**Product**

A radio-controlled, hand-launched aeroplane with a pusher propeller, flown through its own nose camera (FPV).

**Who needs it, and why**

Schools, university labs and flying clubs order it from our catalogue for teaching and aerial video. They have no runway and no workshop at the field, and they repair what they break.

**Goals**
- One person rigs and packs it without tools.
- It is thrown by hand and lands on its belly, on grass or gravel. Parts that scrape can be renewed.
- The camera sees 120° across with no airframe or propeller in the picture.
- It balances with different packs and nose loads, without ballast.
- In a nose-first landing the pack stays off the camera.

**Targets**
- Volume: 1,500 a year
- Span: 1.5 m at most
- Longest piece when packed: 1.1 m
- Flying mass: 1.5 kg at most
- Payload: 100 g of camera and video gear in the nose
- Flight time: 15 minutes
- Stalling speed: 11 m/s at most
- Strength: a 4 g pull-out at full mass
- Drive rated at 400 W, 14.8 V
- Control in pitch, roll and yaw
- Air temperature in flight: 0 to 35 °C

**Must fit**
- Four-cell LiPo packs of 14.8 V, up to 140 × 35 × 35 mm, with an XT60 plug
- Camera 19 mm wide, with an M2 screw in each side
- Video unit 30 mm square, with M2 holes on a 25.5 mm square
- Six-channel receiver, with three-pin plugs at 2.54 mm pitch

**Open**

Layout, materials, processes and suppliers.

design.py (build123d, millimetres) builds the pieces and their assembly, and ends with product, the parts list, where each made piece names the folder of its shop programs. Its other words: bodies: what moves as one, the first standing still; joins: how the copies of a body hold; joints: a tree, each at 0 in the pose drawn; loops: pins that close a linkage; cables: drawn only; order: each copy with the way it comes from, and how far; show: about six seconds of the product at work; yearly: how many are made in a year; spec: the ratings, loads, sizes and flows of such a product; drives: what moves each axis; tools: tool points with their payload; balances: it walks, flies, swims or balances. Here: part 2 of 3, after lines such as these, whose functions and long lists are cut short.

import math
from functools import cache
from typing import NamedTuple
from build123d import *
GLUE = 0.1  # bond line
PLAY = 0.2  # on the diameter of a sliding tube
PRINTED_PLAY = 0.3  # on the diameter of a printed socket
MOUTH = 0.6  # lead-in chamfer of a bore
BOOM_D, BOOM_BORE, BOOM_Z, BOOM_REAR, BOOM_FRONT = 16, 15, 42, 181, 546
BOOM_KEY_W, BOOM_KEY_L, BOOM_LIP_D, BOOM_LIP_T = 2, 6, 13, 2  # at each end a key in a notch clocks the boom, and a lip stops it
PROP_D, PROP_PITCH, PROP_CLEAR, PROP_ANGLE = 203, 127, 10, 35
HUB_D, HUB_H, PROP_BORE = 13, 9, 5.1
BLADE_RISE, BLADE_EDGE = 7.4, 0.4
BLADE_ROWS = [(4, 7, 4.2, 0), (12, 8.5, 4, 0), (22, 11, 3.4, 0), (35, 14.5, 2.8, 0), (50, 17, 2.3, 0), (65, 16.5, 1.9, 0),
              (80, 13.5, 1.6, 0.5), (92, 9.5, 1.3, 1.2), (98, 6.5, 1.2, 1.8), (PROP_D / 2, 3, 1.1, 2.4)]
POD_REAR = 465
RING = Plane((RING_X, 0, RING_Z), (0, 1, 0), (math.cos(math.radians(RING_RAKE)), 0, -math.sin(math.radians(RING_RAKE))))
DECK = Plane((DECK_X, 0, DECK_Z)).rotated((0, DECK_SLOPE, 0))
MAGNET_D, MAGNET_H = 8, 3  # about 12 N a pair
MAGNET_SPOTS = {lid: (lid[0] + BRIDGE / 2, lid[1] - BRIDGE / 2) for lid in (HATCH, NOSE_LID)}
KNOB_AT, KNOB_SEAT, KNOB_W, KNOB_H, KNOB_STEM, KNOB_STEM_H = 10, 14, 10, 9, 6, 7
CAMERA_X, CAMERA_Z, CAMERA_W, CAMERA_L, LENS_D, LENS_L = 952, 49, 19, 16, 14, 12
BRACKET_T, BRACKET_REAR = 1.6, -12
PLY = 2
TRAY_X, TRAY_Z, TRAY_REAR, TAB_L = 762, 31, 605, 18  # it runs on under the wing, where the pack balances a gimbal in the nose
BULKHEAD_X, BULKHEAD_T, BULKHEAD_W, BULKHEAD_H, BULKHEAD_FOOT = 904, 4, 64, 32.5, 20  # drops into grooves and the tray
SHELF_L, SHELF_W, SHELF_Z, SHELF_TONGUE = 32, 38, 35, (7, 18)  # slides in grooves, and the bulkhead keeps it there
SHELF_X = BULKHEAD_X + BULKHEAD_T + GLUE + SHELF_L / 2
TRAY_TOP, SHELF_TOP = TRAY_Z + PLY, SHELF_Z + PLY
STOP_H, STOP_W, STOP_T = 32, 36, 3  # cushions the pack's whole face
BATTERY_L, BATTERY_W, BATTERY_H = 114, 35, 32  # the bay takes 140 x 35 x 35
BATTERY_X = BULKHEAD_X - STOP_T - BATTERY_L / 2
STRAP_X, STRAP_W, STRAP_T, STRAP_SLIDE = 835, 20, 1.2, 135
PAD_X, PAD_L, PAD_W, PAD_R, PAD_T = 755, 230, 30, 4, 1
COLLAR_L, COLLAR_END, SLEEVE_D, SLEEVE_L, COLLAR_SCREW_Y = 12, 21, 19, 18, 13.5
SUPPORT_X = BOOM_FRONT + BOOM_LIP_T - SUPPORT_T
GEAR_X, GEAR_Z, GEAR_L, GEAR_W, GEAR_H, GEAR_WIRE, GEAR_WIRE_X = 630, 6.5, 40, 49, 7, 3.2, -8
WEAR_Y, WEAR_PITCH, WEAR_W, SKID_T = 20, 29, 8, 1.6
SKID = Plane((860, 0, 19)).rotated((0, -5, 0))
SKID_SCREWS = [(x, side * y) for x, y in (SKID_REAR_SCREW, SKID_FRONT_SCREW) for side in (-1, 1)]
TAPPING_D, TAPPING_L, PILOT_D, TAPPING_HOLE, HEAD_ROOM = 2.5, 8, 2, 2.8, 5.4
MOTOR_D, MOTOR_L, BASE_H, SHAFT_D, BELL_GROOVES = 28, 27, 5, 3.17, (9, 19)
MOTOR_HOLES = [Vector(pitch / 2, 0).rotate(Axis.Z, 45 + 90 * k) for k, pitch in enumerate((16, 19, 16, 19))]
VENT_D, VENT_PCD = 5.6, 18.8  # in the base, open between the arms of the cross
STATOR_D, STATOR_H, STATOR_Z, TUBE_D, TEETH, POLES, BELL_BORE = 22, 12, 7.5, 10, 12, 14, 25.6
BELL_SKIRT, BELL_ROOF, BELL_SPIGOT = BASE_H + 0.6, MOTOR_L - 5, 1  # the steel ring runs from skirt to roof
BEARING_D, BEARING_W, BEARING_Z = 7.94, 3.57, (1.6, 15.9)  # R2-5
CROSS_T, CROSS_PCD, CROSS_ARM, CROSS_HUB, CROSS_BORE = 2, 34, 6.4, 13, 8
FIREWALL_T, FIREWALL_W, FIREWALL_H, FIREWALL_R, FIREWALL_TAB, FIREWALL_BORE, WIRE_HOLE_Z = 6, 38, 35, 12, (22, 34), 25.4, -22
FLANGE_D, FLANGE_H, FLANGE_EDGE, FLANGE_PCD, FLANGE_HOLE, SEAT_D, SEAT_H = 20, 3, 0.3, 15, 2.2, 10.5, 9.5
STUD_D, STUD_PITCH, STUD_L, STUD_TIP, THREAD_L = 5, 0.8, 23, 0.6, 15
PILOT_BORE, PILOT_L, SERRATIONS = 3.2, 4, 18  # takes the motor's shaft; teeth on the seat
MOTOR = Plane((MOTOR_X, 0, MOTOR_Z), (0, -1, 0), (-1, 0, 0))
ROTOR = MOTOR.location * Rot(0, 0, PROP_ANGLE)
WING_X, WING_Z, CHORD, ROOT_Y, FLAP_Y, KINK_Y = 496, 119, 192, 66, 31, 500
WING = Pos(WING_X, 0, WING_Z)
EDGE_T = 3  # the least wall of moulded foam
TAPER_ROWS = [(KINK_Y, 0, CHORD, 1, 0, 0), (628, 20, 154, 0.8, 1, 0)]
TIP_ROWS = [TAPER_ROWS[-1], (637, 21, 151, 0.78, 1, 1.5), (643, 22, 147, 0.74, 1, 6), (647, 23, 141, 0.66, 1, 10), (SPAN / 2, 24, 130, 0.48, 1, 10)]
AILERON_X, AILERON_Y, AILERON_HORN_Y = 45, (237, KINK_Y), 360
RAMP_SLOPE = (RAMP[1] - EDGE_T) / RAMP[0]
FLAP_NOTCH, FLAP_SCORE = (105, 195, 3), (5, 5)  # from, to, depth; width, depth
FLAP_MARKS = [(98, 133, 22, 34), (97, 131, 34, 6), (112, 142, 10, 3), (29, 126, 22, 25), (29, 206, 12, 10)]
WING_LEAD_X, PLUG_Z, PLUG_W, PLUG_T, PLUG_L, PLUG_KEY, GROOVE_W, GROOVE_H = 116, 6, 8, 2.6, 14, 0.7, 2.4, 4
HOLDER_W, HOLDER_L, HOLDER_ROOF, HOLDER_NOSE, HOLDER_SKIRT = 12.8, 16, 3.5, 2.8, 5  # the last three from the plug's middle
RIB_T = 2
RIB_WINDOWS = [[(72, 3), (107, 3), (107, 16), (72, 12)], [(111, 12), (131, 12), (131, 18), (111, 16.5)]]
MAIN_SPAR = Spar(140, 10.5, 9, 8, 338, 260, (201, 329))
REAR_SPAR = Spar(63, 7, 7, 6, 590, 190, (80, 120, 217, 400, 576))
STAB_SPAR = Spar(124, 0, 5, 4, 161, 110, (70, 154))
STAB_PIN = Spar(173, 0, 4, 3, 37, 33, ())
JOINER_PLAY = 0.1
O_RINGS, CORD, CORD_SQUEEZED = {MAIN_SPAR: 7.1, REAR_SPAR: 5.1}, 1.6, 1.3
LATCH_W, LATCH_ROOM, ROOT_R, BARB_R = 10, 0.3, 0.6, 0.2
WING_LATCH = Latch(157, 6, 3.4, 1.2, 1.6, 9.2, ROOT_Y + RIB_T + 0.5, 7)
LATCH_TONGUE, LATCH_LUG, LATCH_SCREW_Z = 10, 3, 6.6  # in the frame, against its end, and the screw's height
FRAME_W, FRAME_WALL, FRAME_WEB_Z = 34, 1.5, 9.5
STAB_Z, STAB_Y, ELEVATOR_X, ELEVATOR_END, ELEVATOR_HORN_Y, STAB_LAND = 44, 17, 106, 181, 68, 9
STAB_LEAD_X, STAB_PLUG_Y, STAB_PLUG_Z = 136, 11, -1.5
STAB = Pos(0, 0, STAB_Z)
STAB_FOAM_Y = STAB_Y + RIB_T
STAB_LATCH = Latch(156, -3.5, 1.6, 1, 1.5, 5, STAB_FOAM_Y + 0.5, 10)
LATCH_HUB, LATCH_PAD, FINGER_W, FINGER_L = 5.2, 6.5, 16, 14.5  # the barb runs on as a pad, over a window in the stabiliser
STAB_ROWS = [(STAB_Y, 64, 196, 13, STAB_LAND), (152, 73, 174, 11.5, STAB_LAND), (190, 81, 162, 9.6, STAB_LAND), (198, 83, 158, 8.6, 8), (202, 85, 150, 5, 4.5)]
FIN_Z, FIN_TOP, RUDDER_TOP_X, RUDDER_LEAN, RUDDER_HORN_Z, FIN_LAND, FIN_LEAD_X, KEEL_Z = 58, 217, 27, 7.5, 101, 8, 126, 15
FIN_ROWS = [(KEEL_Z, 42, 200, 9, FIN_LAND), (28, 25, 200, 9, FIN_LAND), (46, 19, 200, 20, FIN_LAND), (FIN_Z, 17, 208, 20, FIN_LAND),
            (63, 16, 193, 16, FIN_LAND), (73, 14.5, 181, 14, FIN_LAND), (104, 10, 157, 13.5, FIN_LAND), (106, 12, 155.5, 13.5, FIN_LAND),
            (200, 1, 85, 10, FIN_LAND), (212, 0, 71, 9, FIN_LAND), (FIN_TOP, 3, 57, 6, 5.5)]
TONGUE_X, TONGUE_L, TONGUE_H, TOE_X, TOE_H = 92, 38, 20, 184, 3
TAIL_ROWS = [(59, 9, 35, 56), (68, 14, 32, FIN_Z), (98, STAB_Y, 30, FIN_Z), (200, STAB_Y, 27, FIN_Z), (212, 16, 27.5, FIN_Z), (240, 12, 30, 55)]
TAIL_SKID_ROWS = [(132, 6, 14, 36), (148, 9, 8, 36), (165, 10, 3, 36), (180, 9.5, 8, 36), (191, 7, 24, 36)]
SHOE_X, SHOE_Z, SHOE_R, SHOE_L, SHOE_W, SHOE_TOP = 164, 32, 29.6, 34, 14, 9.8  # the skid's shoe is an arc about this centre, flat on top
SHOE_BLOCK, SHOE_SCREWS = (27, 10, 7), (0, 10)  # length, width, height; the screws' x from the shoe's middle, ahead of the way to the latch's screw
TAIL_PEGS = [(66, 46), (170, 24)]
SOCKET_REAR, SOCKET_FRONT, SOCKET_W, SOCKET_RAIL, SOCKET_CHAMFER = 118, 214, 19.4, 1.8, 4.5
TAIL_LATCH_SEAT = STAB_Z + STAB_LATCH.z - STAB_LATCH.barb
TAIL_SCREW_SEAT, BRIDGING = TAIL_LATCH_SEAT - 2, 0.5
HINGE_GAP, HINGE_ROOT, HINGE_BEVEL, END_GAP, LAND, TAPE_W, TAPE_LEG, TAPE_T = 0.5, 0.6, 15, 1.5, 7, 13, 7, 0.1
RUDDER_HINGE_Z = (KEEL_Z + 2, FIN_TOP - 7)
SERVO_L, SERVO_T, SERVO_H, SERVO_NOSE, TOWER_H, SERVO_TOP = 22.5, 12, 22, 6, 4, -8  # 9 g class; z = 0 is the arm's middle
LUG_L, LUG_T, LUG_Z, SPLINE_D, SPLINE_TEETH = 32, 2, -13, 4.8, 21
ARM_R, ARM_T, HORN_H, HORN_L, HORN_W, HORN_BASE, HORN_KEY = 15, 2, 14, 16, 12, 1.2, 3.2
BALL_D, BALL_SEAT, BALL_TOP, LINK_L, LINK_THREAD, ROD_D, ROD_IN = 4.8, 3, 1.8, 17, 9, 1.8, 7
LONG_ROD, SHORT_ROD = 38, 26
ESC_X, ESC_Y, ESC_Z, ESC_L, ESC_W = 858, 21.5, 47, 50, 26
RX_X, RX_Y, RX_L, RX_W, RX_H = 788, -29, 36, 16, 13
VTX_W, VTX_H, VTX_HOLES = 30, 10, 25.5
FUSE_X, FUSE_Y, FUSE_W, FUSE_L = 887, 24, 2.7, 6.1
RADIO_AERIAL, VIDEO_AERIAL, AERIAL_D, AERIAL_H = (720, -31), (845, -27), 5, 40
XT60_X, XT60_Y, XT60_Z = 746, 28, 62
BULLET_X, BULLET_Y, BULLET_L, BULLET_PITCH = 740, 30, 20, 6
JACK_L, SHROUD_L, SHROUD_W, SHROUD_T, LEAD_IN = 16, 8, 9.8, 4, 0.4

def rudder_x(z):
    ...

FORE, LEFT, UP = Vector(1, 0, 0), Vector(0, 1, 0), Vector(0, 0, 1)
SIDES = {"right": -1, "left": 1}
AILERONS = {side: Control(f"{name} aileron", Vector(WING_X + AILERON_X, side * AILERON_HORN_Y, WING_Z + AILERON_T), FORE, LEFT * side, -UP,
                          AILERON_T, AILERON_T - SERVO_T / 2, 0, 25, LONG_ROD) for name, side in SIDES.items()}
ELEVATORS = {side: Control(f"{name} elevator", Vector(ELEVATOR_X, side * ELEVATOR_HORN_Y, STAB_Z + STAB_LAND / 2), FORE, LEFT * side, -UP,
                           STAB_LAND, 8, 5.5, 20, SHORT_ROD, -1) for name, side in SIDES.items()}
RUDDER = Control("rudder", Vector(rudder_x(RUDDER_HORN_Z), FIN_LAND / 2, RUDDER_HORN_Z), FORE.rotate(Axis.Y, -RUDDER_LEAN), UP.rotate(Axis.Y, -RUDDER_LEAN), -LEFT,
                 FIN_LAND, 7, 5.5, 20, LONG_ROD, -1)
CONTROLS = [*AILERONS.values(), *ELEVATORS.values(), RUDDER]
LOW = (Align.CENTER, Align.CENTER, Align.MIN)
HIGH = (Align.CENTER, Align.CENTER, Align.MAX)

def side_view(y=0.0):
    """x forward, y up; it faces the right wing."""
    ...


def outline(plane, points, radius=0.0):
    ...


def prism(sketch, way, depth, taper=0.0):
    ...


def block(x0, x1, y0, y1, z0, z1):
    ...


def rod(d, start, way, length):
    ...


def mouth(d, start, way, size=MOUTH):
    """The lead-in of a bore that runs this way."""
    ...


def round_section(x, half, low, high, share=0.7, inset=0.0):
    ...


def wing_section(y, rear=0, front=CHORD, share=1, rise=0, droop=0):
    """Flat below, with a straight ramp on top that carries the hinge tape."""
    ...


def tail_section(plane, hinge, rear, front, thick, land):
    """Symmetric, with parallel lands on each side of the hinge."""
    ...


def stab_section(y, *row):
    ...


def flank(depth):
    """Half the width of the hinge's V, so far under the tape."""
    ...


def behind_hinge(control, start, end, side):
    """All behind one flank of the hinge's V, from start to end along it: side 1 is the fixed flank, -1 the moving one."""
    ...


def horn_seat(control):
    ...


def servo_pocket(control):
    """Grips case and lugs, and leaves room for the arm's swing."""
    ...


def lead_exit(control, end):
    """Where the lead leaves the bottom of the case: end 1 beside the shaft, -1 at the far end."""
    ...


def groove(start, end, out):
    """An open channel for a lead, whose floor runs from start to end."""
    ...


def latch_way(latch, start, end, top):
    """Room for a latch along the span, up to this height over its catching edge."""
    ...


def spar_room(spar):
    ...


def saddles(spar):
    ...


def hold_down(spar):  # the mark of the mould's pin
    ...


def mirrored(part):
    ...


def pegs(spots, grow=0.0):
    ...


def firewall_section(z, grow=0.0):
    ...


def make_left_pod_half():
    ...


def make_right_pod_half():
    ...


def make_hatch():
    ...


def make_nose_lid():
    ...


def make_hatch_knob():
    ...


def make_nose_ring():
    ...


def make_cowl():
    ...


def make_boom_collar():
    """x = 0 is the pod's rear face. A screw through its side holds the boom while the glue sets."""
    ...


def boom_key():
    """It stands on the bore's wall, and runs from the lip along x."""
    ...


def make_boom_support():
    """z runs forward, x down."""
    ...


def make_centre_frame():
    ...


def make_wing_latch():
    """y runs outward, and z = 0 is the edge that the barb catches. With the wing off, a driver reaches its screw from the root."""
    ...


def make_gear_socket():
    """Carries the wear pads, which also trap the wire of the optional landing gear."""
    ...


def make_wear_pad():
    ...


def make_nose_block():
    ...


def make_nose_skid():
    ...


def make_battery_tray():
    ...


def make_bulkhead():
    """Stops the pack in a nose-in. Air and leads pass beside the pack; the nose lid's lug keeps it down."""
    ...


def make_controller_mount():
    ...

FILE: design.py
def make_equipment_shelf():
    """Carries video unit and camera, and slides out aft with them."""
    with BuildPart() as shelf:
        with BuildSketch():
            RectangleRounded(SHELF_L, SHELF_W, 2)
            with Locations((SHELF_L / 2, 0)):
                Rectangle(*SHELF_TONGUE, align=(Align.MIN, Align.CENTER))
            Circle(VTX_W / 3, mode=Mode.SUBTRACT)
            with GridLocations(VTX_HOLES, VTX_HOLES, 2, 2):
                Circle(1.1, mode=Mode.SUBTRACT)
        extrude(amount=PLY)
    return shelf.part


def make_battery_pad():
    with BuildPart() as pad:
        with BuildSketch():
            RectangleRounded(PAD_L, PAD_W, PAD_R)
        extrude(amount=PAD_T)
    return pad.part


def make_battery_stop():
    with BuildPart() as stop:
        with BuildSketch():
            RectangleRounded(STOP_H, STOP_W, PAD_R)
        extrude(amount=STOP_T)
    return stop.part


def make_camera_bracket():
    """About the camera's pivot."""
    floor = SHELF_TOP + BRACKET_T - CAMERA_Z
    with BuildPart() as bracket:
        cheek = [(BRACKET_REAR, floor - BRACKET_T), (5, floor - BRACKET_T), (5, 5), (-5, 5), (BRACKET_REAR, floor + 2)]
        extrude(outline(Plane.XZ, cheek, 1), amount=CAMERA_W / 2 + BRACKET_T, both=True)
        add(block(-20, 20, -CAMERA_W / 2, CAMERA_W / 2, floor, 20), mode=Mode.SUBTRACT)
        with Locations(Plane.XZ):
            Hole(1.15)
    return bracket.part


# Wing

@cache
def wing_form():
    with BuildPart() as form:
        extrude(wing_section(FLAP_Y), amount=KINK_Y - FLAP_Y, dir=LEFT)
        loft([wing_section(*row) for row in TAPER_ROWS], ruled=True)
        loft([wing_section(*row) for row in TIP_ROWS])
    return form.part


def wing_lead():
    """The floor of the lead's groove, from servo to plug."""
    start = (WING.inverse() * Pos(lead_exit(AILERONS[1], 1))).position
    return Vector(start.X, start.Y, GROOVE_H), Vector(WING_LEAD_X, ROOT_Y + HOLDER_L + 6, GROOVE_H)


@cache
def wing_pockets():
    """All that the lower half of the mould forms in the left panel."""
    aileron, root = AILERONS[1], ROOT_Y + RIB_T
    score = [(AILERON_X - FLAP_SCORE[0] / 2, -1), (AILERON_X + FLAP_SCORE[0] / 2, -1), (AILERON_X + 0.5, FLAP_SCORE[1]), (AILERON_X - 0.5, FLAP_SCORE[1])]
    return [
        WING.inverse() * behind_hinge(aileron, AILERON_Y[0] - AILERON_HORN_Y - END_GAP, AILERON_Y[1] - AILERON_HORN_Y + END_GAP, 1),
        WING.inverse() * servo_pocket(aileron),
        groove(*wing_lead(), -UP),
        block(WING_LEAD_X - HOLDER_W / 2 - GLUE, WING_LEAD_X + HOLDER_W / 2 + GLUE, root - 1, ROOT_Y + HOLDER_L + GLUE, -1, PLUG_Z + HOLDER_ROOF + GLUE),
        block(WING_LEAD_X - GROOVE_W, WING_LEAD_X + GROOVE_W, root, ROOT_Y + HOLDER_L + 6, -1, PLUG_Z + GROOVE_H / 2),
        prism(outline(side_view(root + 2), score), LEFT, AILERON_Y[0] - root),
        *[block(x - long / 2, x + long / 2, y - wide / 2, y + wide / 2, -1, 0.8) for x, y, long, wide in FLAP_MARKS],
        *saddles(MAIN_SPAR), *saddles(REAR_SPAR),
    ]


def barb_pocket():
    return latch_way(WING_LATCH, ROOT_Y, WING_LATCH.catch + WING_LATCH.nose + 1, WING_LATCH.arm + WING_LATCH.lift)


@cache
def make_left_wing():
    with BuildPart() as wing:
        add(wing_form())
        add(block(-1, FLAP_NOTCH[2], *FLAP_NOTCH[:2], -1, 2 * EDGE_T), mode=Mode.SUBTRACT)
        add(block(AILERON_X + 1.5, CHORD + 1, 0, ROOT_Y + RIB_T, -1, 30), mode=Mode.SUBTRACT)
        add(wing_pockets(), mode=Mode.SUBTRACT)
        add([barb_pocket(), spar_room(MAIN_SPAR), spar_room(REAR_SPAR), hold_down(MAIN_SPAR), hold_down(REAR_SPAR)], mode=Mode.SUBTRACT)
    return wing.part


@cache
def make_right_wing():
    return mirrored(make_left_wing())


@cache
def make_left_aileron():
    aileron = AILERONS[1]
    with BuildPart() as surface:
        extrude(wing_section(AILERON_Y[0]), amount=AILERON_Y[1] - AILERON_Y[0], dir=LEFT)
        add(WING.inverse() * behind_hinge(aileron, -200, 200, -1), mode=Mode.INTERSECT)
        add(WING.inverse() * horn_seat(aileron), mode=Mode.SUBTRACT)
    return surface.part


@cache
def make_right_aileron():
    return mirrored(make_left_aileron())


def jack_way(x, z, start, end, play):
    """Room for a lead socket, along the span."""
    return block(x - SHROUD_W / 2 - play, x + SHROUD_W / 2 + play, start, end, z - SHROUD_T / 2 - play, z + SHROUD_T / 2 + play)


def root_rib(section, rear, spars, latch, plug_hole):
    """The same on both sides; y = 0 is its middle."""
    half = LATCH_W / 2 + LATCH_ROOM
    with BuildPart() as rib:
        extrude(section, amount=RIB_T / 2, both=True)
        split(bisect_by=Plane.YZ.offset(rear))
        add([rod(spar.joiner + PLAY, (spar.x, -RIB_T, spar.z), LEFT, 2 * RIB_T) for spar in spars], mode=Mode.SUBTRACT)
        add([mouth(spar.joiner + PLAY, (spar.x, side * RIB_T / 2, spar.z), -LEFT * side) for spar in spars for side in SIDES.values()], mode=Mode.SUBTRACT)
        add([block(latch.x - half, latch.x + half, -RIB_T, RIB_T, latch.z, latch.z + latch.arm + latch.lift), plug_hole], mode=Mode.SUBTRACT)
    return rib.part


def make_wing_rib():
    half = HOLDER_W / 2 + GLUE
    holder = block(WING_LEAD_X - half, WING_LEAD_X + half, -RIB_T, RIB_T, PLUG_Z - HOLDER_NOSE - GLUE, PLUG_Z + HOLDER_ROOF + GLUE)
    with BuildPart() as rib:
        add(root_rib(wing_section(0), AILERON_X + 2, (MAIN_SPAR, REAR_SPAR), WING_LATCH, holder))
        for window in RIB_WINDOWS:
            extrude(outline(Plane.XZ, window, 2), amount=RIB_T, both=True, mode=Mode.SUBTRACT)
    return rib.part


def make_plug_holder():
    """About the aileron plug's tip: z runs outward, y down. Its nose sits in the rib; roof, cheeks and back wall set the plug."""
    shroud_w, shroud_t = SHROUD_W / 2 + PLAY, SHROUD_T / 2 + PLAY
    with BuildPart() as holder:
        add(block(-HOLDER_W / 2, HOLDER_W / 2, -HOLDER_ROOF, HOLDER_NOSE, 0, RIB_T))
        add(block(-HOLDER_W / 2, HOLDER_W / 2, -HOLDER_ROOF, HOLDER_SKIRT, RIB_T, HOLDER_L))
        add([block(-shroud_w, shroud_w, -shroud_t, HOLDER_SKIRT, 0, SHROUD_L + LEAD_IN),
             block(-PLUG_W / 2 - GLUE, PLUG_W / 2 + GLUE, -PLUG_T / 2, HOLDER_SKIRT, 0, PLUG_L),
             block(-GROOVE_W, GROOVE_W, -PLUG_T / 2, HOLDER_SKIRT, 0, HOLDER_L)], mode=Mode.SUBTRACT)
        # lead-in for the socket's shroud
        loft([outline(Plane.XY.offset(z), [(-shroud_w - grow, -shroud_t - grow), (shroud_w + grow, -shroud_t - grow), (shroud_w + grow, HOLDER_SKIRT),
                                           (-shroud_w - grow, HOLDER_SKIRT)]) for z, grow in ((0, MOUTH), (2 * MOUTH, 0))], mode=Mode.SUBTRACT)
    return holder.part


# Tail

@cache
def stab_form():
    with BuildPart() as form:
        loft([stab_section(*row) for row in STAB_ROWS], ruled=True)
        split(bisect_by=Plane.ZX.offset(STAB_FOAM_Y))
    return form.part


def stab_lead():
    start = (STAB.inverse() * Pos(lead_exit(ELEVATORS[1], 1))).position
    return Vector(start.X, start.Y, STAB_PLUG_Z + PLUG_T / 2 + GLUE), Vector(STAB_LEAD_X, STAB_PLUG_Y + PLUG_L - 1, STAB_PLUG_Z + PLUG_T / 2 + GLUE)


@cache
def stab_pockets():
    elevator, latch = ELEVATORS[1], STAB_LATCH
    with BuildSketch(Plane.XY.offset(-15)) as window:  # a fingertip reaches the latch's pad through this
        with Locations((latch.x, STAB_FOAM_Y)):
            RectangleRounded(FINGER_W, 2 * FINGER_L, 6)
    return [
        STAB.inverse() * behind_hinge(elevator, -ELEVATOR_HORN_Y, ELEVATOR_END - ELEVATOR_HORN_Y + END_GAP, 1),
        STAB.inverse() * servo_pocket(elevator),
        groove(*stab_lead(), -UP),
        block(STAB_LEAD_X - PLUG_W / 2 - GLUE, STAB_LEAD_X + PLUG_W / 2 + GLUE, STAB_Y, STAB_PLUG_Y + PLUG_L + GLUE, -15, STAB_PLUG_Z + PLUG_T / 2 + GLUE),
        prism(window.sketch, UP, 15 + latch.z + latch.arm + 2 * latch.lift),
        *saddles(STAB_SPAR),
    ]


@cache
def make_left_stabiliser():
    with BuildPart() as half:
        add(stab_form())
        add(stab_pockets(), mode=Mode.SUBTRACT)
        add([spar_room(STAB_SPAR), spar_room(STAB_PIN), hold_down(STAB_SPAR)], mode=Mode.SUBTRACT)
    return half.part


@cache
def make_right_stabiliser():
    return mirrored(make_left_stabiliser())


@cache
def make_left_elevator():
    elevator = ELEVATORS[1]
    with BuildPart() as surface:
        add(stab_form())
        add(STAB.inverse() * behind_hinge(elevator, -ELEVATOR_HORN_Y, ELEVATOR_END - ELEVATOR_HORN_Y, -1), mode=Mode.INTERSECT)
        add(STAB.inverse() * horn_seat(elevator), mode=Mode.SUBTRACT)
    return surface.part


@cache
def make_right_elevator():
    return mirrored(make_left_elevator())


def make_stabiliser_rib():
    socket = jack_way(STAB_LEAD_X, STAB_PLUG_Z, -RIB_T, RIB_T, PRINTED_PLAY)
    return root_rib(stab_section(0, *STAB_ROWS[0][1:]), ELEVATOR_X + 4, (STAB_SPAR, STAB_PIN), STAB_LATCH, socket)


@cache
def fin_form():
    with BuildPart() as form:
        loft([tail_section(Plane.XY.offset(z), rudder_x(z), *row) for z, *row in FIN_ROWS], ruled=True)
    return form.part


def fin_lead():
    start = lead_exit(RUDDER, -1)
    return Vector(start.X, -3, start.Z), Vector(FIN_LEAD_X, -3, FIN_Z)


def fin_toe(grow=0.0):
    """The fairing's thin front end is let into the tail body"""
    z, *row = next(row for row in FIN_ROWS if row[0] == FIN_Z)
    rear, front, thick, land = row
    with BuildPart() as toe:
        extrude(tail_section(Plane.XY.offset(z), rudder_x(z), rear, front + 3 * grow, thick + 2 * grow, land), amount=TOE_H + grow, dir=-UP)
        split(bisect_by=Plane.YZ.offset(TOE_X - grow))
    return toe.part


def rudder_room():
    return behind_hinge(RUDDER, -120, 140, 1)


@cache
def fin_pockets():
    return [rudder_room(), servo_pocket(RUDDER), groove(*fin_lead(), -LEFT)]


@cache
def make_fin():
    with BuildPart() as fin:
        add(fin_form())
        split(bisect_by=Plane.XY.offset(FIN_Z))
        with Locations((TONGUE_X, 0, FIN_Z)):
            Box(TONGUE_L, FIN_LAND, TONGUE_H, align=HIGH)
        add(fin_toe())
        add(fin_pockets(), mode=Mode.SUBTRACT)
    return fin.part


@cache
def make_rudder():
    with BuildPart() as surface:
        add(fin_form())
        add(behind_hinge(RUDDER, -120, 140, -1), mode=Mode.INTERSECT)
        add(horn_seat(RUDDER), mode=Mode.SUBTRACT)
    return surface.part


def socket_section(x, grow=0.0):
    with BuildSketch(Plane.YZ.offset(x)) as sketch:
        with Locations((0, BOOM_Z)):
            Rectangle(SOCKET_W + 2 * grow, SOCKET_W + 2 * grow)
        chamfer(sketch.vertices(), SOCKET_CHAMFER)
    return sketch.sketch


@cache
def tail_rooms():
    return [
        prism(socket_section(SOCKET_REAR - GLUE, GLUE), FORE, SOCKET_FRONT - SOCKET_REAR + 2 * GLUE),
        rod(BOOM_D + 2 * GLUE, (SOCKET_FRONT - 1, 0, BOOM_Z), FORE, 40),
        block(TONGUE_X - TONGUE_L / 2 - GLUE, TONGUE_X + TONGUE_L / 2 + GLUE, -1, FIN_LAND / 2 + GLUE, FIN_Z - TONGUE_H - GLUE, FIN_Z + 1),
        block(FIN_LEAD_X - 5, FIN_LEAD_X + 5, -1, 6, BOOM_Z, FIN_Z + 1),
        fin_toe(GLUE),
        rod(HEAD_ROOM, (STAB_LATCH.x, 0, 0), UP, BOOM_Z),
    ]


def tail_crossings():
    """Joiners, latch and servo leads pass from side to side."""
    ways = [rod(spar.joiner + PLAY, (spar.x, -20, spar.z), LEFT, 40) for spar in (STAB_SPAR, STAB_PIN)]
    return [STAB * way for way in (*ways, latch_way(STAB_LATCH, -20, 20, STAB_LATCH.height), jack_way(STAB_LEAD_X, STAB_PLUG_Z, -20, 20, GLUE))]


@cache
def tail_shell():
    keel = [(rudder_x(KEEL_Z) - 3, KEEL_Z), (140, KEEL_Z), (140, 45), (75, FIN_Z - 1), (rudder_x(FIN_Z - 1) - 3, FIN_Z - 1)]
    length, width, height = SHOE_BLOCK
    shoe = [block(SHOE_X - SHOE_L / 2 - GLUE, SHOE_X + SHOE_L / 2 + GLUE, -1, 20, 0, SHOE_TOP),
            block(SHOE_X - length / 2 - GLUE, SHOE_X + length / 2 + GLUE, -1, width / 2 + GLUE, 0, SHOE_TOP + height)]
    with BuildPart() as shell:
        loft([round_section(*row, 0.45) for row in TAIL_ROWS], ruled=True)
        loft([round_section(*row, 0.55) for row in TAIL_SKID_ROWS])
        extrude(outline(Plane.XZ, keel, 1.5), amount=FIN_LAND / 2, both=True)
        split(bisect_by=Plane.ZX)
        add([*shoe, *tail_rooms(), *tail_crossings()], mode=Mode.SUBTRACT)
    return shell.part


@cache
def make_left_tail_half():
    with BuildPart() as half:
        add(tail_shell())
        add(pegs(TAIL_PEGS))
        add(rudder_room(), mode=Mode.SUBTRACT)
    return half.part


@cache
def make_right_tail_half():
    with BuildPart() as half:
        add(mirrored(tail_shell()))
        add([*pegs(TAIL_PEGS, GLUE), rudder_room()], mode=Mode.SUBTRACT)
    return half.part


def make_tail_shoe():
    """About the centre of its arc. The heads of its screws are sunk, so that they don't scrape."""
    top = SHOE_TOP - SHOE_Z
    with BuildPart() as shoe:
        with BuildSketch(Plane.XZ):
            Circle(SHOE_R)
            with Locations((0, top)):
                Rectangle(SHOE_L, SHOE_R, align=(Align.CENTER, Align.MAX), mode=Mode.INTERSECT)
        extrude(amount=SHOE_W / 2, both=True)
        with Locations((STAB_LATCH.x - SHOE_X, 0)):
            Hole(HEAD_ROOM / 2)  # to the tail latch's screw
        with Locations(*[(x, 0, top - SKID_T) for x in SHOE_SCREWS]):
            Hole(TAPPING_HOLE / 2)
            Cylinder(HEAD_ROOM / 2, SHOE_R, align=HIGH, mode=Mode.SUBTRACT)
    return shoe.part


def make_tail_block():
    """Anchors the shoe's screws in the foam; a driver reaches the tail latch's screw through it."""
    with BuildPart() as anchor:
        Box(*SHOE_BLOCK, align=LOW)
        with Locations((STAB_LATCH.x - SHOE_X, 0)):
            Hole(HEAD_ROOM / 2)
        with Locations(*[(x, 0) for x in SHOE_SCREWS]):
            Hole(PILOT_D / 2)
    return anchor.part


def make_tail_socket():
    """Takes the boom's end in front, on a key and a lip; behind, two rails guide the joiners, and a boss carries the latch."""
    bore, lip, latch = (BOOM_D + PRINTED_PLAY) / 2, BOOM_REAR - BOOM_LIP_T, STAB_LATCH
    floor, jack = BOOM_Z - bore, STAB_PLUG_Y + SHROUD_L - JACK_L
    with BuildPart() as socket:
        extrude(socket_section(SOCKET_REAR), amount=SOCKET_FRONT - SOCKET_REAR)
        with BuildSketch(Plane.YZ.offset(lip)) as trough:
            with Locations((0, floor)):
                Rectangle(SOCKET_W - 2 * SOCKET_RAIL, SOCKET_W, align=(Align.CENTER, Align.MIN))
            chamfer(trough.vertices().group_by(Axis.Y)[0], SOCKET_CHAMFER - 1)
        extrude(amount=SOCKET_REAR + SOCKET_RAIL - lip, mode=Mode.SUBTRACT)
        with BuildSketch(Plane.YZ.offset(lip)):
            with Locations((0, BOOM_Z + SOCKET_W / 2)):
                SlotCenterToCenter(SOCKET_W, BOOM_LIP_D, rotation=90)
        extrude(amount=BOOM_LIP_T, mode=Mode.SUBTRACT)
        with BuildSketch(Plane.YZ.offset(BOOM_REAR)):
            with Locations((0, BOOM_Z)):
                Circle(bore)
                # a flat roof that prints without support
                Polygon((-0.7 * bore, 0.7 * bore), (0.7 * bore, 0.7 * bore), (0.38 * bore, 1.02 * bore), (-0.38 * bore, 1.02 * bore), align=None)
        extrude(amount=SOCKET_FRONT - BOOM_REAR, mode=Mode.SUBTRACT)
        add([mouth(2 * bore, (SOCKET_FRONT, 0, BOOM_Z), -FORE, LEAD_IN), *tail_crossings()], mode=Mode.SUBTRACT)
        with Locations((BOOM_REAR, 0, floor)):
            add(boom_key())
        # posts that the two lead sockets stand against
        with Locations((STAB_LEAD_X, 0, floor)), GridLocations(SHROUD_W - SOCKET_RAIL, 0, 2, 1):
            Box(SOCKET_RAIL, 2 * jack, STAB_Z + STAB_PLUG_Z + SHROUD_T / 2 - floor, align=LOW)
        with Locations((latch.x, 0, floor)):
            Box(LATCH_W, HEAD_ROOM + 2 * FRAME_WALL, TAIL_LATCH_SEAT - floor, align=LOW)
        with Locations((latch.x, 0, TAIL_SCREW_SEAT)):
            Cylinder(HEAD_ROOM / 2, SOCKET_W, align=HIGH, mode=Mode.SUBTRACT)
            Cylinder(TAPPING_HOLE / 2, TAIL_LATCH_SEAT - TAIL_SCREW_SEAT, align=LOW, mode=Mode.SUBTRACT)
            # a slot and a square, which the printer bridges over the counterbore
            Box(HEAD_ROOM, TAPPING_HOLE, BRIDGING, align=LOW, mode=Mode.SUBTRACT)
            Box(TAPPING_HOLE, TAPPING_HOLE, 2 * BRIDGING, align=LOW, mode=Mode.SUBTRACT)
    return socket.part


# Carbon tubes and tape, along z

def tube(d, bore, length):
    with BuildPart() as part:
        Cylinder(d / 2, length, align=LOW)
        if bore:
            Hole(bore / 2)
    return part.part


def sleeve(spar, root):
    """One plug stops the joiner, and one keeps the beads out of the far end."""
    with BuildPart() as part:
        add(tube(spar.d, spar.joiner, spar.end - root))
        with Locations((0, 0, spar.reach + 0.5 - root), (0, 0, spar.end - root - 2)):
            Cylinder(spar.d / 2 - 0.2, 2, align=LOW)
    return part.part


def make_main_spar():
    return sleeve(MAIN_SPAR, ROOT_Y + RIB_T)


def make_rear_spar():
    return sleeve(REAR_SPAR, ROOT_Y + RIB_T)


def make_stabiliser_spar():
    return sleeve(STAB_SPAR, STAB_FOAM_Y)


def make_pin_sleeve():
    return sleeve(STAB_PIN, STAB_FOAM_Y)


def joiner(spar, bore):
    d = spar.joiner - JOINER_PLAY
    with BuildPart() as part:
        Cylinder(d / 2, 2 * spar.reach, align=LOW)
        chamfer(part.edges().filter_by(GeomType.CIRCLE), MOUTH)
        if bore:
            Hole(bore / 2)
    return part.part


def friction_ring(spar):
    with BuildPart() as ring:
        Torus((O_RINGS[spar] + CORD) / 2, CORD / 2)
    return ring.part


def make_main_friction_ring():
    return friction_ring(MAIN_SPAR)


def make_rear_friction_ring():
    return friction_ring(REAR_SPAR)


def make_main_joiner():
    return joiner(MAIN_SPAR, 6)


def make_rear_joiner():
    return joiner(REAR_SPAR, 4)


def make_tail_joiner():
    return joiner(STAB_SPAR, 2)


def make_tail_pin():
    return joiner(STAB_PIN, 0)


def make_boom():
    with BuildPart() as boom:
        add(tube(BOOM_D, BOOM_BORE, BOOM_FRONT - BOOM_REAR))
        add(rod(TAPPING_D + GLUE, (0, 0, POD_REAR - COLLAR_L / 3 - BOOM_REAR), -FORE, BOOM_D), mode=Mode.SUBTRACT)
        with Locations(*[(0, -BOOM_D / 2, z) for z in (0, BOOM_FRONT - BOOM_REAR)]):  # notches
            Box(BOOM_KEY_W + GLUE, BOOM_KEY_W, 2 * BOOM_KEY_L + 1, mode=Mode.SUBTRACT)
    return boom.part


def tape(length, slope=0.0):
    """x ahead, y into the foam. One tape lies on the skin; the other is folded into the V and stuck to it through the gap, so that neither can peel."""
    def half(side):
        def skin(x, depth=0.0):
            return side * x, depth - side * x * slope

        return [skin(TAPE_W / 2, -TAPE_T), skin(TAPE_W / 2), skin(HINGE_GAP), (side * HINGE_GAP, HINGE_ROOT), (side * flank(TAPE_LEG), TAPE_LEG),
                (side * (flank(TAPE_LEG) - TAPE_T), TAPE_LEG), (side * (HINGE_GAP - TAPE_T), HINGE_ROOT), skin(HINGE_GAP - TAPE_T, TAPE_T)]

    with BuildPart() as strips:
        extrude(outline(Plane.XY, [*half(1), *reversed(half(-1))]), amount=length / 2, both=True)
    return strips.part


def make_aileron_hinge():
    return tape(AILERON_Y[1] - AILERON_Y[0] - 4, RAMP_SLOPE)


def make_elevator_hinge():
    return tape(ELEVATOR_END - STAB_FOAM_Y - 4)


def make_rudder_hinge():
    return tape(RUDDER_HINGE_Z[1] - RUDDER_HINGE_Z[0])


# Linkages

def make_horn():
    """x ahead from the foot's front edge, y out of the surface; drafted both ways from z = 0."""
    with BuildPart() as horn:
        with BuildSketch() as blade:
            Polygon((-HORN_L + 1, -0.5), (-1, -0.5), (LAND + 2.7, HORN_H - 1.7), (LAND - 2.1, HORN_H + 2.4), align=None)
            with Locations((LAND, HORN_H)):
                Circle(3.3)
            with Locations((-HORN_L / 2, -HORN_KEY / 2 - 0.25)):
                Rectangle(HORN_L / 2, HORN_KEY - 0.5)
        extrude(amount=ARM_T / 2, both=True)
        with BuildSketch():
            with Locations((-HORN_L / 2, -HORN_BASE / 2)):
                Rectangle(HORN_L, HORN_BASE)
        extrude(amount=HORN_W / 2, both=True, taper=0.8)
        with Locations((LAND, HORN_H)):
            Hole(1.05)
    return horn.part


def pushrod(length):
    with BuildPart() as wire:
        Cylinder(ROD_D / 2, length, align=LOW)
        with Locations((0, 0, 0), (0, 0, length - LINK_THREAD)):
            Cylinder(1, LINK_THREAD, align=LOW)  # M2, rolled
    return wire.part


def make_long_pushrod():
    return pushrod(LONG_ROD)


def make_short_pushrod():
    return pushrod(SHORT_ROD)


def make_ball_link():
    with BuildPart() as link:
        Cylinder(3.5, 3)
        add(rod(3, (0, 0, 0), FORE, 6))
        add(Solid.make_cone(1.5, 2.1, 3, Plane((4, 0, 0), z_dir=FORE)))
        add(rod(4.2, (7, 0, 0), FORE, LINK_L - 7))
        Sphere(BALL_D / 2 + 0.02, mode=Mode.SUBTRACT)
        add(rod(2, (LINK_L, 0, 0), -FORE, LINK_THREAD), mode=Mode.SUBTRACT)
    return link.part


def make_link_ball():
    with BuildPart() as ball:
        Sphere(BALL_D / 2)
        split(bisect_by=Plane.XY.offset(BALL_TOP), keep=Keep.BOTTOM)
        with Locations((0, 0, -BALL_SEAT)):
            Cone(2.2, 1.5, 1.4, align=LOW)
        Hole(1.05)
    return ball.part


def spline_section(z):
    with BuildSketch(Plane.XY.offset(z)) as sketch:
        Polygon(*[Vector(SPLINE_D / 2 - 0.25 * (k % 2), 0).rotate(Axis.Z, 180 * k / SPLINE_TEETH) for k in range(2 * SPLINE_TEETH)], align=None)
    return sketch.sketch


def make_servo_case():
    middle = SERVO_NOSE - SERVO_L / 2
    with BuildPart() as case:
        with Locations((middle, 0, SERVO_TOP)):
            Box(SERVO_L, SERVO_T, SERVO_H, align=HIGH)
        fillet(case.edges().filter_by(Axis.Z), 0.8)
        with Locations((middle, 0, LUG_Z)):
            Box(LUG_L, SERVO_T, LUG_T)
            with GridLocations(LUG_L - 4.4, 0, 2, 1):
                Hole(1)
        with Locations((0, 0, SERVO_TOP)):
            Cylinder(SERVO_T / 2 - 0.2, TOWER_H, align=LOW)
            with Locations((-SERVO_T / 2, 0)):
                Cylinder(2.8, TOWER_H - 0.5, align=LOW)
        with Locations((0, 0, SERVO_TOP + TOWER_H)):
            Cylinder(SPLINE_D / 2 + 0.03, 8, align=HIGH, mode=Mode.SUBTRACT)
    return case.part

def make_servo_output():
    with BuildPart() as output:
        with Locations((0, 0, SERVO_TOP + TOWER_H)):
            Cylinder(SPLINE_D / 2, 7.9, align=HIGH)
        extrude(spline_section(-ARM_T / 2), amount=SERVO_TOP + TOWER_H + ARM_T / 2)
        Cylinder(1, 6, align=HIGH, mode=Mode.SUBTRACT)
    return output.part


def make_servo_arm():
    with BuildPart() as arm:
        with BuildSketch():
            Circle(3.5)
            Polygon((0, -3.4), (ARM_R, -2.3), (ARM_R, 2.3), (0, 3.4), align=None)
            with Locations((ARM_R, 0)):
                Circle(2.4)
        extrude(amount=ARM_T / 2, both=True)
        Cylinder(3.5, 3.6, align=HIGH)
        extrude(spline_section(-ARM_T / 2), amount=-4, mode=Mode.SUBTRACT)
        with Locations((0, 0), (ARM_R, 0)):
            Hole(1.05)
        with Locations((ARM_R - 4, 0), (ARM_R - 7, 0)):
            Hole(0.6)
    return arm.part


# Power

def blade_line(radius, width, sweep):
    """Leading and trailing edge of the blade at this radius, on the pitch helix."""
    rise = min(width * PROP_PITCH / (2 * math.pi * radius), BLADE_RISE, radius / 2)
    return Vector(width / 2 - sweep, -rise / 2), Vector(-width / 2 - sweep, rise / 2)


def blade_section(radius, width, thick, sweep):
    lead, trail = blade_line(radius, width, sweep)
    land, crest = Vector(0, BLADE_EDGE / 2), lead + (trail - lead) * 0.3
    belly = (thick - BLADE_EDGE) * 9 / 4
    with BuildSketch(Plane.YZ.offset(radius)) as sketch:
        with BuildLine():
            Bezier(lead - land, crest - land - Vector(0, 0.7 * belly), trail - land)
            Line(trail - land, trail + land)
            Bezier(trail + land, crest + land + Vector(0, 0.2 * belly), lead + land)
            Line(lead + land, lead - land)
        make_face()
    return sketch.sketch


@cache
def make_propeller():
    with BuildPart() as blade:
        loft([blade_section(*row) for row in BLADE_ROWS])
    with BuildPart() as propeller:
        with BuildSketch():
            Circle(HUB_D / 2)
        extrude(amount=HUB_H / 2, both=True)
        with PolarLocations(0, 2):
            add(blade.part)
        Hole(PROP_BORE / 2)
    return propeller.part


def make_propeller_adapter():
    """Bolts to the bell, centred on the motor's shaft; the teeth of its seat bite into the propeller's hub."""
    top = SEAT_H + STUD_L
    with BuildPart() as adapter:
        with BuildSketch(Plane.XZ):
            Polygon((0, PILOT_L + 1), (PILOT_BORE / 2, PILOT_L), (PILOT_BORE / 2, 0),
                    (FLANGE_D / 2, 0), (FLANGE_D / 2, FLANGE_H - FLANGE_EDGE), (FLANGE_D / 2 - FLANGE_EDGE, FLANGE_H), (SEAT_D / 2, FLANGE_H), (SEAT_D / 2, SEAT_H),
                    (STUD_D / 2, SEAT_H), (STUD_D / 2, top - STUD_TIP), (STUD_D / 2 - STUD_TIP, top), (0, top), align=None)
        revolve(axis=Axis.Z)
        with PolarLocations(FLANGE_PCD / 2, 3):
            Hole(FLANGE_HOLE / 2)
        with Locations((0, 0, SEAT_H)), PolarLocations(STUD_D / 2 + 0.5, SERRATIONS):
            Box(SEAT_D / 2, 0.6, 0.6, rotation=(45, 0, 0), align=(Align.MIN, Align.CENTER, Align.CENTER), mode=Mode.SUBTRACT)
    return adapter.part


def make_motor_cross():
    with BuildPart() as cross:
        with BuildSketch():
            Circle(CROSS_HUB / 2)
            for angle in (45, -45):
                SlotCenterToCenter(CROSS_PCD, CROSS_ARM, rotation=angle)
            Circle(CROSS_BORE / 2, mode=Mode.SUBTRACT)
            with Locations(*MOTOR_HOLES):
                Circle(1.7, mode=Mode.SUBTRACT)
            with PolarLocations(CROSS_PCD / 2, 4, 45):
                Circle(TAPPING_HOLE / 2, mode=Mode.SUBTRACT)
        extrude(amount=CROSS_T)
    return cross.part


def make_firewall():
    with BuildPart() as firewall:
        with BuildSketch():
            add(firewall_section(0))
            # clears the motor's screws, and leads the cowl's air into the vents of the motor's base
            Circle(FIREWALL_BORE / 2, mode=Mode.SUBTRACT)
            with Locations((0, WIRE_HOLE_Z)):
                SlotOverall(12, 7, mode=Mode.SUBTRACT)
        extrude(amount=FIREWALL_T)
        with PolarLocations(CROSS_PCD / 2, 4, 45):
            Hole(PILOT_D / 2)
    return firewall.part


def make_motor_base():
    top = STATOR_Z + STATOR_H
    with BuildPart() as base:
        Cylinder(MOTOR_D / 2, BASE_H, align=LOW)
        chamfer(base.edges().group_by(Axis.Z)[0], 1.5)
        Cylinder(TUBE_D / 2, top, align=LOW)
        Hole(3)
        for z, height in ((0, BEARING_Z[0] + BEARING_W), (BEARING_Z[1], BEARING_W + 1)):
            with Locations((0, 0, z)):
                Cylinder(BEARING_D / 2, height, align=LOW, mode=Mode.SUBTRACT)
        with Locations(*MOTOR_HOLES):
            Hole(1.5)
        with PolarLocations(VENT_PCD / 2, 4):
            Hole(VENT_D / 2)
    return base.part


def make_motor_stator():
    with BuildPart() as stator:
        with BuildSketch():
            Circle(STATOR_D / 2)
            Circle(STATOR_D / 2 - 0.8, mode=Mode.SUBTRACT)
            with PolarLocations(STATOR_D / 2, TEETH, 180 / TEETH):
                Rectangle(3, 1.4, mode=Mode.SUBTRACT)
            with PolarLocations(STATOR_D / 2 - 3, TEETH):
                Rectangle(5, 1.6)
            Circle(TUBE_D / 2 + 1.2)
            Circle(TUBE_D / 2, mode=Mode.SUBTRACT)
        extrude(amount=STATOR_H)
    return stator.part


def make_motor_winding():
    with BuildPart() as coil:
        with BuildSketch(Plane.YZ.offset(6.6)):
            RectangleRounded(3.3, STATOR_H + 3, 1.4)
            Rectangle(1.6, STATOR_H, mode=Mode.SUBTRACT)
        extrude(amount=3.3)
    with BuildPart() as winding:
        with PolarLocations(0, TEETH):
            add(coil.part)
        with Locations((0, 0, -STATOR_H / 2 - 1.2)):
            add(tube(14.4, 12.4, 0.8))  # the runs from tooth to tooth
    return winding.part


def make_motor_flux_ring():
    """The bell's steel skirt, which carries the flux from each magnet to the next."""
    with BuildPart() as ring:
        with BuildSketch(Plane.XZ):
            Polygon((BELL_BORE / 2, BELL_SKIRT), (MOTOR_D / 2, BELL_SKIRT), (MOTOR_D / 2, BELL_ROOF), (BELL_BORE / 2, BELL_ROOF), align=None)
            with Locations(*[(MOTOR_D / 2, z) for z in BELL_GROOVES]):
                Rectangle(0.6, 0.8, mode=Mode.SUBTRACT)
        revolve(axis=Axis.Z)
    return ring.part


def make_motor_bell():
    bore, roof, spigot = BELL_BORE / 2, BELL_ROOF, BELL_SPIGOT
    with BuildPart() as bell:
        with BuildSketch(Plane.XZ):
            Polygon((bore - spigot, roof - spigot), (bore, roof - spigot), (bore, roof), (MOTOR_D / 2, roof), (MOTOR_D / 2, roof + 1.5), (FLANGE_D / 2, MOTOR_L),
                    (SHAFT_D / 2, MOTOR_L), (SHAFT_D / 2, BEARING_Z[1] + BEARING_W), (2.3, BEARING_Z[1] + BEARING_W), (3.5, roof), (bore - spigot, roof), align=None)
        revolve(axis=Axis.Z)
        with Locations((0, 0, roof)):
            with PolarLocations(FLANGE_PCD / 2, 3):
                Cylinder(1, 5, align=LOW, mode=Mode.SUBTRACT)
            with PolarLocations(11.3, 6, 30):
                Box(2.4, 6, 5, align=LOW, mode=Mode.SUBTRACT)
    return bell.part


def make_motor_magnet():
    with BuildPart() as magnet:
        with BuildSketch():
            Circle(BELL_BORE / 2)
            Circle(STATOR_D / 2 + 0.3, mode=Mode.SUBTRACT)
            Rectangle(BELL_BORE, 4, align=(Align.MIN, Align.CENTER), mode=Mode.INTERSECT)
        extrude(amount=STATOR_H)
    return magnet.part


def make_motor_shaft():
    """With its circlip."""
    with BuildPart() as shaft:
        with Locations((0, 0, 0.3)):
            Cylinder(SHAFT_D / 2, MOTOR_L + 3, align=LOW)
        with Locations((0, 0, BEARING_Z[0])):
            Cylinder(2.4, 0.6, align=HIGH)
    return shaft.part


def make_motor_bearing():
    with BuildPart() as bearing:
        add(tube(BEARING_D, SHAFT_D + 0.02, BEARING_W))
        for z in (0, BEARING_W - 0.3):
            with Locations((0, 0, z)):
                add(tube(BEARING_D - 1.2, SHAFT_D + 1.2, 0.3), mode=Mode.SUBTRACT)
    return bearing.part


# Bought electrics and hardware

def make_speed_controller():
    """Board, two rows of MOSFETs under a finned plate, input capacitors."""
    with BuildPart() as controller:
        Box(ESC_L, ESC_W, 3, align=LOW)
        with Locations((-5, 0, 3)):
            with GridLocations(6, 12, 6, 2):
                Box(5, 6, 1, align=LOW)
            with Locations((0, 0, 1)):
                Box(36, ESC_W - 2, 1.5, align=LOW)
                with GridLocations(0, 3.8, 1, 7):
                    Box(36, 1.2, 6, align=LOW)
        for y in (-5, 5):
            add(rod(8, (14, y, 6.8), FORE, 11))
    return controller.part


def receiver_slots():
    return [Pos(-RX_L / 2 + 4 + k * 3.2, 0, RX_H - 6) * Rot(0, 0, 90) for k in range(6)]


def plug_section(grow=0.0):
    """Two bevelled corners key it."""
    with BuildSketch() as sketch:
        Rectangle(PLUG_W + 2 * grow, PLUG_T + 2 * grow)
        chamfer(sketch.vertices().group_by(Axis.Y)[-1], PLUG_KEY)
    return sketch.sketch


def make_receiver():
    with BuildPart() as receiver:
        Box(RX_L, RX_W, RX_H, align=LOW)
        fillet(receiver.edges().filter_by(Axis.Z), 2)
        with Locations(*receiver_slots()):
            add(prism(plug_section(-0.02), UP, 6), mode=Mode.SUBTRACT)  # grips the plug
    return receiver.part


def make_servo_plug():
    """Three pin holes at 2.54."""
    with BuildPart() as plug:
        extrude(plug_section(), amount=PLUG_L)
        chamfer(plug.edges().group_by(Axis.Z)[0], LEAD_IN)
        with GridLocations(2.54, 0, 3, 1):
            Box(0.8, 0.8, 5, align=LOW, mode=Mode.SUBTRACT)
    return plug.part


def make_lead_socket():
    """Its shroud gathers the panel's plug as the panel slides home; z = 0 is the shroud's floor."""
    with BuildPart() as socket:
        with Locations((0, 0, SHROUD_L)):
            Box(SHROUD_W, SHROUD_T, JACK_L, align=HIGH)
        extrude(plug_section(PLAY / 2), amount=SHROUD_L, mode=Mode.SUBTRACT)
        chamfer(socket.faces().sort_by(Axis.Z)[-1].inner_wires()[0].edges(), LEAD_IN)
        with GridLocations(2.54, 0, 3, 1):
            Box(0.64, 0.64, 4.5, align=LOW)
    return socket.part


def make_fuse():
    with BuildPart() as fuse:
        Box(FUSE_L, FUSE_W, FUSE_W, align=(Align.MIN, Align.CENTER, Align.MIN))
        fillet(fuse.edges().filter_by(Axis.X), 0.3)
    return fuse.part


def make_aerial():
    with BuildPart() as aerial:
        Cylinder(AERIAL_D / 2, AERIAL_H, align=LOW)
        fillet(aerial.edges().group_by(Axis.Z)[-1], 2)
        Cylinder(AERIAL_D, 1, align=LOW)
    return aerial.part


def make_bullet_plug():  # a mated 3.5 mm pair in its sleeve
    with BuildPart() as bullet:
        Cylinder(2.2, BULLET_L, align=LOW)
        chamfer(bullet.edges().filter_by(GeomType.CIRCLE), 0.8)
    return bullet.part


def xt60_section(x, inset=0.0):
    half, high = 8 - inset, 8 - inset
    return outline(Plane.YZ.offset(x), [(-half, inset), (half - 2.5, inset), (half, inset + 2.5), (half, high - 2.5), (half - 2.5, high), (-half, high)])


def make_power_socket():  # XT60
    with BuildPart() as socket:
        extrude(xt60_section(0), amount=-16)
        extrude(xt60_section(0, 0.8), amount=-8, mode=Mode.SUBTRACT)
    return socket.part


def make_power_plug():  # XT60
    with BuildPart() as plug:
        extrude(xt60_section(0), amount=8)
        extrude(xt60_section(0, 0.8), amount=-7.5)
    return plug.part


def make_battery():
    with BuildPart() as pack:
        Box(BATTERY_L, BATTERY_W, BATTERY_H, align=LOW)
        fillet(pack.edges(), 2)
    return pack.part


def make_battery_strap():
    height = PLY + PAD_T + BATTERY_H
    with BuildPart() as strap:
        with BuildSketch(Plane.YZ):
            with Locations((0, height / 2)):
                RectangleRounded(BATTERY_W + 2 * STRAP_T, height + 2 * STRAP_T, 2)
                RectangleRounded(BATTERY_W, height, 0.8, mode=Mode.SUBTRACT)
        extrude(amount=STRAP_W / 2, both=True)
    return strap.part


def make_camera():  # 19 mm micro camera with M2 side screws
    with BuildPart() as camera:
        with Locations((5 - CAMERA_L / 2, 0)):
            Box(CAMERA_L, CAMERA_W, CAMERA_W)
        fillet(camera.edges().filter_by(Axis.X), 1.5)
        add(rod(LENS_D, (5, 0, 0), FORE, LENS_L))
        add(Solid.make_cone(3, LENS_D / 2 - 1, 1.5, Plane((3.5 + LENS_L, 0, 0), z_dir=FORE)), mode=Mode.SUBTRACT)
        add([rod(2, (0, side * CAMERA_W / 2, 0), -LEFT * side, 4.5) for side in SIDES.values()], mode=Mode.SUBTRACT)
    return camera.part


def make_video_unit():  # M2 on the 25.5 hole square
    with BuildPart() as unit:
        with BuildSketch():
            RectangleRounded(VTX_W, VTX_W, 2.5)
            with GridLocations(VTX_HOLES, VTX_HOLES, 2, 2):
                Circle(1, mode=Mode.SUBTRACT)
        extrude(amount=VTX_H)
        with Locations((0, 0, VTX_H)), GridLocations(0, 3, 1, 7):
            Box(VTX_W, 1.5, 3, align=HIGH, mode=Mode.SUBTRACT)
    return unit.part


def make_magnet():
    return tube(MAGNET_D, 0, MAGNET_H)


def screw(d, length, head, height, socket=0.0, dome=0.0):
    with BuildPart() as part:
        Cylinder(head / 2, height, align=LOW)
        if dome:
            fillet(part.edges().group_by(Axis.Z)[-1], dome)
        Cylinder(d / 2, length, align=HIGH)
        with BuildSketch(Plane.XY.offset(height)):
            if socket:
                RegularPolygon(socket / 2, 6, major_radius=False)
            else:
                Rectangle(head / 2, 0.5)
                Rectangle(0.5, head / 2)
        extrude(amount=-height / 2, mode=Mode.SUBTRACT)
    return part.part


def nut(d, flats, height, collar=0.0):
    with BuildPart() as part:
        with BuildSketch():
            RegularPolygon(flats / 2, 6, major_radius=False)
        extrude(amount=height)
        if collar:
            with Locations((0, 0, height)):
                Cone(flats / 2 - 0.25, flats / 2 - 0.8, collar, align=LOW)
        Hole(d / 2)
    return part.part


def make_tapping_screw():
    return screw(TAPPING_D, TAPPING_L, 4.75, 2, dome=1)


def make_link_screw():
    return screw(2, 10, 3.8, 2, socket=1.5)


def make_adapter_screw():
    return screw(2, 6, 3.8, 2, socket=1.5)


def make_small_screw():
    return screw(2, 5, 4, 1.6, dome=0.8)


def make_motor_screw():
    return screw(3, 6, 5.7, 1.65, socket=2, dome=1.3)


def make_link_nut():
    return nut(2, 4, 1.6, 0.6)


def make_lock_nut():
    return nut(2, 4, 1.6)


def make_propeller_nut():
    return nut(STUD_D, 8, 4.7, 1.5)


def make_propeller_washer():
    return tube(10, 5.3, 1)


# Places

def across(y):
    """Lays a piece's z along the span, outward on that side."""
    return Plane((0, y, 0), FORE, LEFT if y > 0 else -LEFT).location


def spar_place(frame, spar, y):
    return frame * Pos(spar.x, 0, spar.z) * across(y)


def joiner_place(frame, spar):
    return frame * Plane((spar.x, -spar.reach, spar.z), FORE, LEFT).location


FLIP = Rot(180, 0, 0)
WEAR_PADS = [Pos(GEAR_X, side * WEAR_Y, GEAR_Z) for side in SIDES.values()]
RECEIVER, CAMERA, XT60 = Pos(RX_X, RX_Y, TRAY_TOP), Pos(CAMERA_X, 0, CAMERA_Z), Pos(XT60_X, XT60_Y, XT60_Z) * Rot(0, 0, 180)
RX_PLUGS = [RECEIVER * slot for slot in receiver_slots()]  # right elevator, left elevator, rudder, ailerons, throttle, second feed and video standby
ROOT_PLUGS = [frame * Plane((x, side * y, z), FORE * side, LEFT * side).location
              for frame, x, y, z in ((WING, WING_LEAD_X, ROOT_Y, PLUG_Z), (STAB, STAB_LEAD_X, STAB_PLUG_Y, STAB_PLUG_Z)) for side in SIDES.values()]
WING_LATCHES = [WING * Pos(WING_LATCH.x, 0, WING_LATCH.z) * Rot(0, 0, turn) for turn in (180, 0)]
BULKHEAD = Plane((BULKHEAD_X, 0, TRAY_TOP), LEFT, FORE).location
MAGNETS = [DECK.location * Pos(x, 0, 0) for spots in MAGNET_SPOTS.values() for x in spots]
BALLS = [ball for control in CONTROLS for ball in control.balls]
HUB_Z = MOTOR_L + SEAT_H

if __name__ == "__main__":
    def copies(piece, places):
        return [place * piece for place in places]

    assembly = Compound(children=[
        Pos() * make_left_pod_half(),  # Left pod half-1
        Pos() * make_right_pod_half(),  # Right pod half-1
        DECK.location * make_hatch(),  # Hatch-1
        DECK.location * make_nose_lid(),  # Nose lid-1
        DECK.location * Pos(KNOB_AT, 0, KNOB_SEAT) * make_hatch_knob(),  # Hatch knob-1
        *copies(make_magnet(), [place * turn for turn in (FLIP, Pos()) for place in MAGNETS]),  # Magnet
        RING.location * make_nose_ring(),  # Nose ring-1
        Pos() * make_cowl(),  # Cowl-1
        Pos(POD_REAR, 0, BOOM_Z) * make_boom_collar(),  # Boom collar-1
        Pos(SUPPORT_X, 0, BOOM_Z) * Rot(0, 90, 0) * make_boom_support(),  # Boom support-1
        Plane((BOOM_REAR, 0, BOOM_Z), LEFT, FORE).location * make_boom(),  # Boom-1
        WING * make_centre_frame(),  # Centre frame-1
        spar_place(WING, MAIN_SPAR, (FRAME_W + CORD) / 2) * make_main_friction_ring(),  # Main friction ring-1
        spar_place(WING, REAR_SPAR, (FRAME_W + CORD) / 2) * make_rear_friction_ring(),  # Rear friction ring-1
        *copies(make_wing_latch(), WING_LATCHES),  # Wing latch
        Pos(GEAR_X, 0, GEAR_Z) * make_gear_socket(),  # Gear socket-1
        *copies(make_wear_pad(), WEAR_PADS),  # Wear pad
        SKID.location * Pos(0, 0, SKID_T) * make_nose_block(),  # Nose block-1
        SKID.location * make_nose_skid(),  # Nose skid-1
        *copies(make_tapping_screw(), [pad * Pos(way * WEAR_PITCH / 2, 0, -SKID_T) * FLIP for pad in WEAR_PADS for way in (-1, 1)]),  # Tapping screw
        *copies(make_tapping_screw(), [SKID.location * Pos(x, y, 0) * FLIP for x, y in SKID_SCREWS]),  # Tapping screw
        *copies(make_tapping_screw(), [MOTOR.location * spot for spot in PolarLocations(CROSS_PCD / 2, 4, 45)]),  # Tapping screw
        Pos(POD_REAR - COLLAR_L / 3, 0, BOOM_Z) * across(-COLLAR_SCREW_Y) * make_tapping_screw(),  # Tapping screw
        *copies(make_tapping_screw(), [latch * Pos(0, 0, LATCH_SCREW_Z) * across(FRAME_W / 2 + LATCH_LUG) for latch in WING_LATCHES]),  # Tapping screw
        Pos(STAB_LATCH.x, 0, TAIL_SCREW_SEAT) * FLIP * make_tapping_screw(),  # Tapping screw
        *copies(make_tapping_screw(), [Pos(SHOE_X + x, 0, SHOE_TOP - SKID_T) * FLIP for x in SHOE_SCREWS]),  # Tapping screw
        Pos(TRAY_X, 0, TRAY_Z) * make_battery_tray(),  # Battery tray-1
        Pos(PAD_X, 0, TRAY_TOP) * make_battery_pad(),  # Battery pad-1
        Pos(BATTERY_X, 0, TRAY_TOP + PAD_T) * make_battery(),  # Battery-1
        Pos(STRAP_X, 0, TRAY_Z) * make_battery_strap(),  # Battery strap-1
        BULKHEAD * make_bulkhead(),  # Bulkhead-1
        Pos(BULKHEAD_X, 0, TRAY_TOP + BULKHEAD_H - STOP_H / 2) * Rot(0, -90, 0) * make_battery_stop(),  # Battery stop-1
        Pos(*RADIO_AERIAL, TRAY_TOP) * make_aerial(),  # Radio aerial-1
        Pos(*VIDEO_AERIAL, TRAY_TOP) * make_aerial(),  # Video aerial-1
        XT60 * make_power_socket(),  # Power socket-1
        XT60 * make_power_plug(),  # Power plug-1
        Pos(SHELF_X, 0, SHELF_Z) * make_equipment_shelf(),  # Equipment shelf-1
        Plane((ESC_X, ESC_Y, TRAY_TOP), FORE, -LEFT).location * make_controller_mount(),  # Controller mount-1
        Plane((ESC_X, ESC_Y, ESC_Z), FORE, LEFT).location * make_speed_controller(),  # Speed controller-1
        *copies(make_bullet_plug(), [Pos(BULLET_X, BULLET_Y, ESC_Z + k * BULLET_PITCH) * Rot(0, 90, 0) for k in (-1, 0, 1)]),  # Bullet plug
        Pos(FUSE_X, FUSE_Y, TRAY_TOP) * make_fuse(),  # Fuse-1
        RECEIVER * make_receiver(),  # Receiver-1
        *copies(make_servo_plug(), ROOT_PLUGS + RX_PLUGS),  # Servo plug
        *copies(make_lead_socket(), ROOT_PLUGS),  # Lead socket
        *copies(make_plug_holder(), ROOT_PLUGS[:2]),  # Plug holder
        CAMERA * make_camera_bracket(),  # Camera bracket-1
        CAMERA * make_camera(),  # Camera-1
        *copies(make_small_screw(), [CAMERA * across(side * (CAMERA_W / 2 + BRACKET_T)) for side in SIDES.values()]),  # Camera screw
        Pos(SHELF_X, 0, SHELF_TOP) * make_video_unit(),  # Video unit-1
        *copies(make_small_screw(), [Pos(SHELF_X, 0, SHELF_Z) * spot * FLIP for spot in GridLocations(VTX_HOLES, VTX_HOLES, 2, 2)]),  # Video screw

        MOTOR.location * Pos(0, 0, -CROSS_T - FIREWALL_T) * make_firewall(),  # Firewall-1
        MOTOR.location * Pos(0, 0, -CROSS_T) * make_motor_cross(),  # Motor cross-1
        *copies(make_motor_screw(), [MOTOR.location * Pos(hole - UP * CROSS_T) * FLIP for hole in MOTOR_HOLES]),  # Motor screw
        MOTOR.location * make_motor_base(),  # Motor base-1
        MOTOR.location * Pos(0, 0, STATOR_Z) * make_motor_stator(),  # Motor stator-1
        MOTOR.location * Pos(0, 0, STATOR_Z + STATOR_H / 2) * make_motor_winding(),  # Motor winding-1
        *copies(make_motor_bearing(), [MOTOR.location * Pos(0, 0, z) for z in BEARING_Z]),  # Motor bearing
        ROTOR * make_motor_shaft(),  # Motor shaft-1
        ROTOR * make_motor_bell(),  # Motor bell-1
        ROTOR * make_motor_flux_ring(),  # Motor flux ring-1
        *copies(make_motor_magnet(), [ROTOR * Pos(0, 0, STATOR_Z) * spot for spot in PolarLocations(0, POLES)]),  # Motor magnet
        ROTOR * Pos(0, 0, MOTOR_L) * make_propeller_adapter(),  # Propeller adapter-1
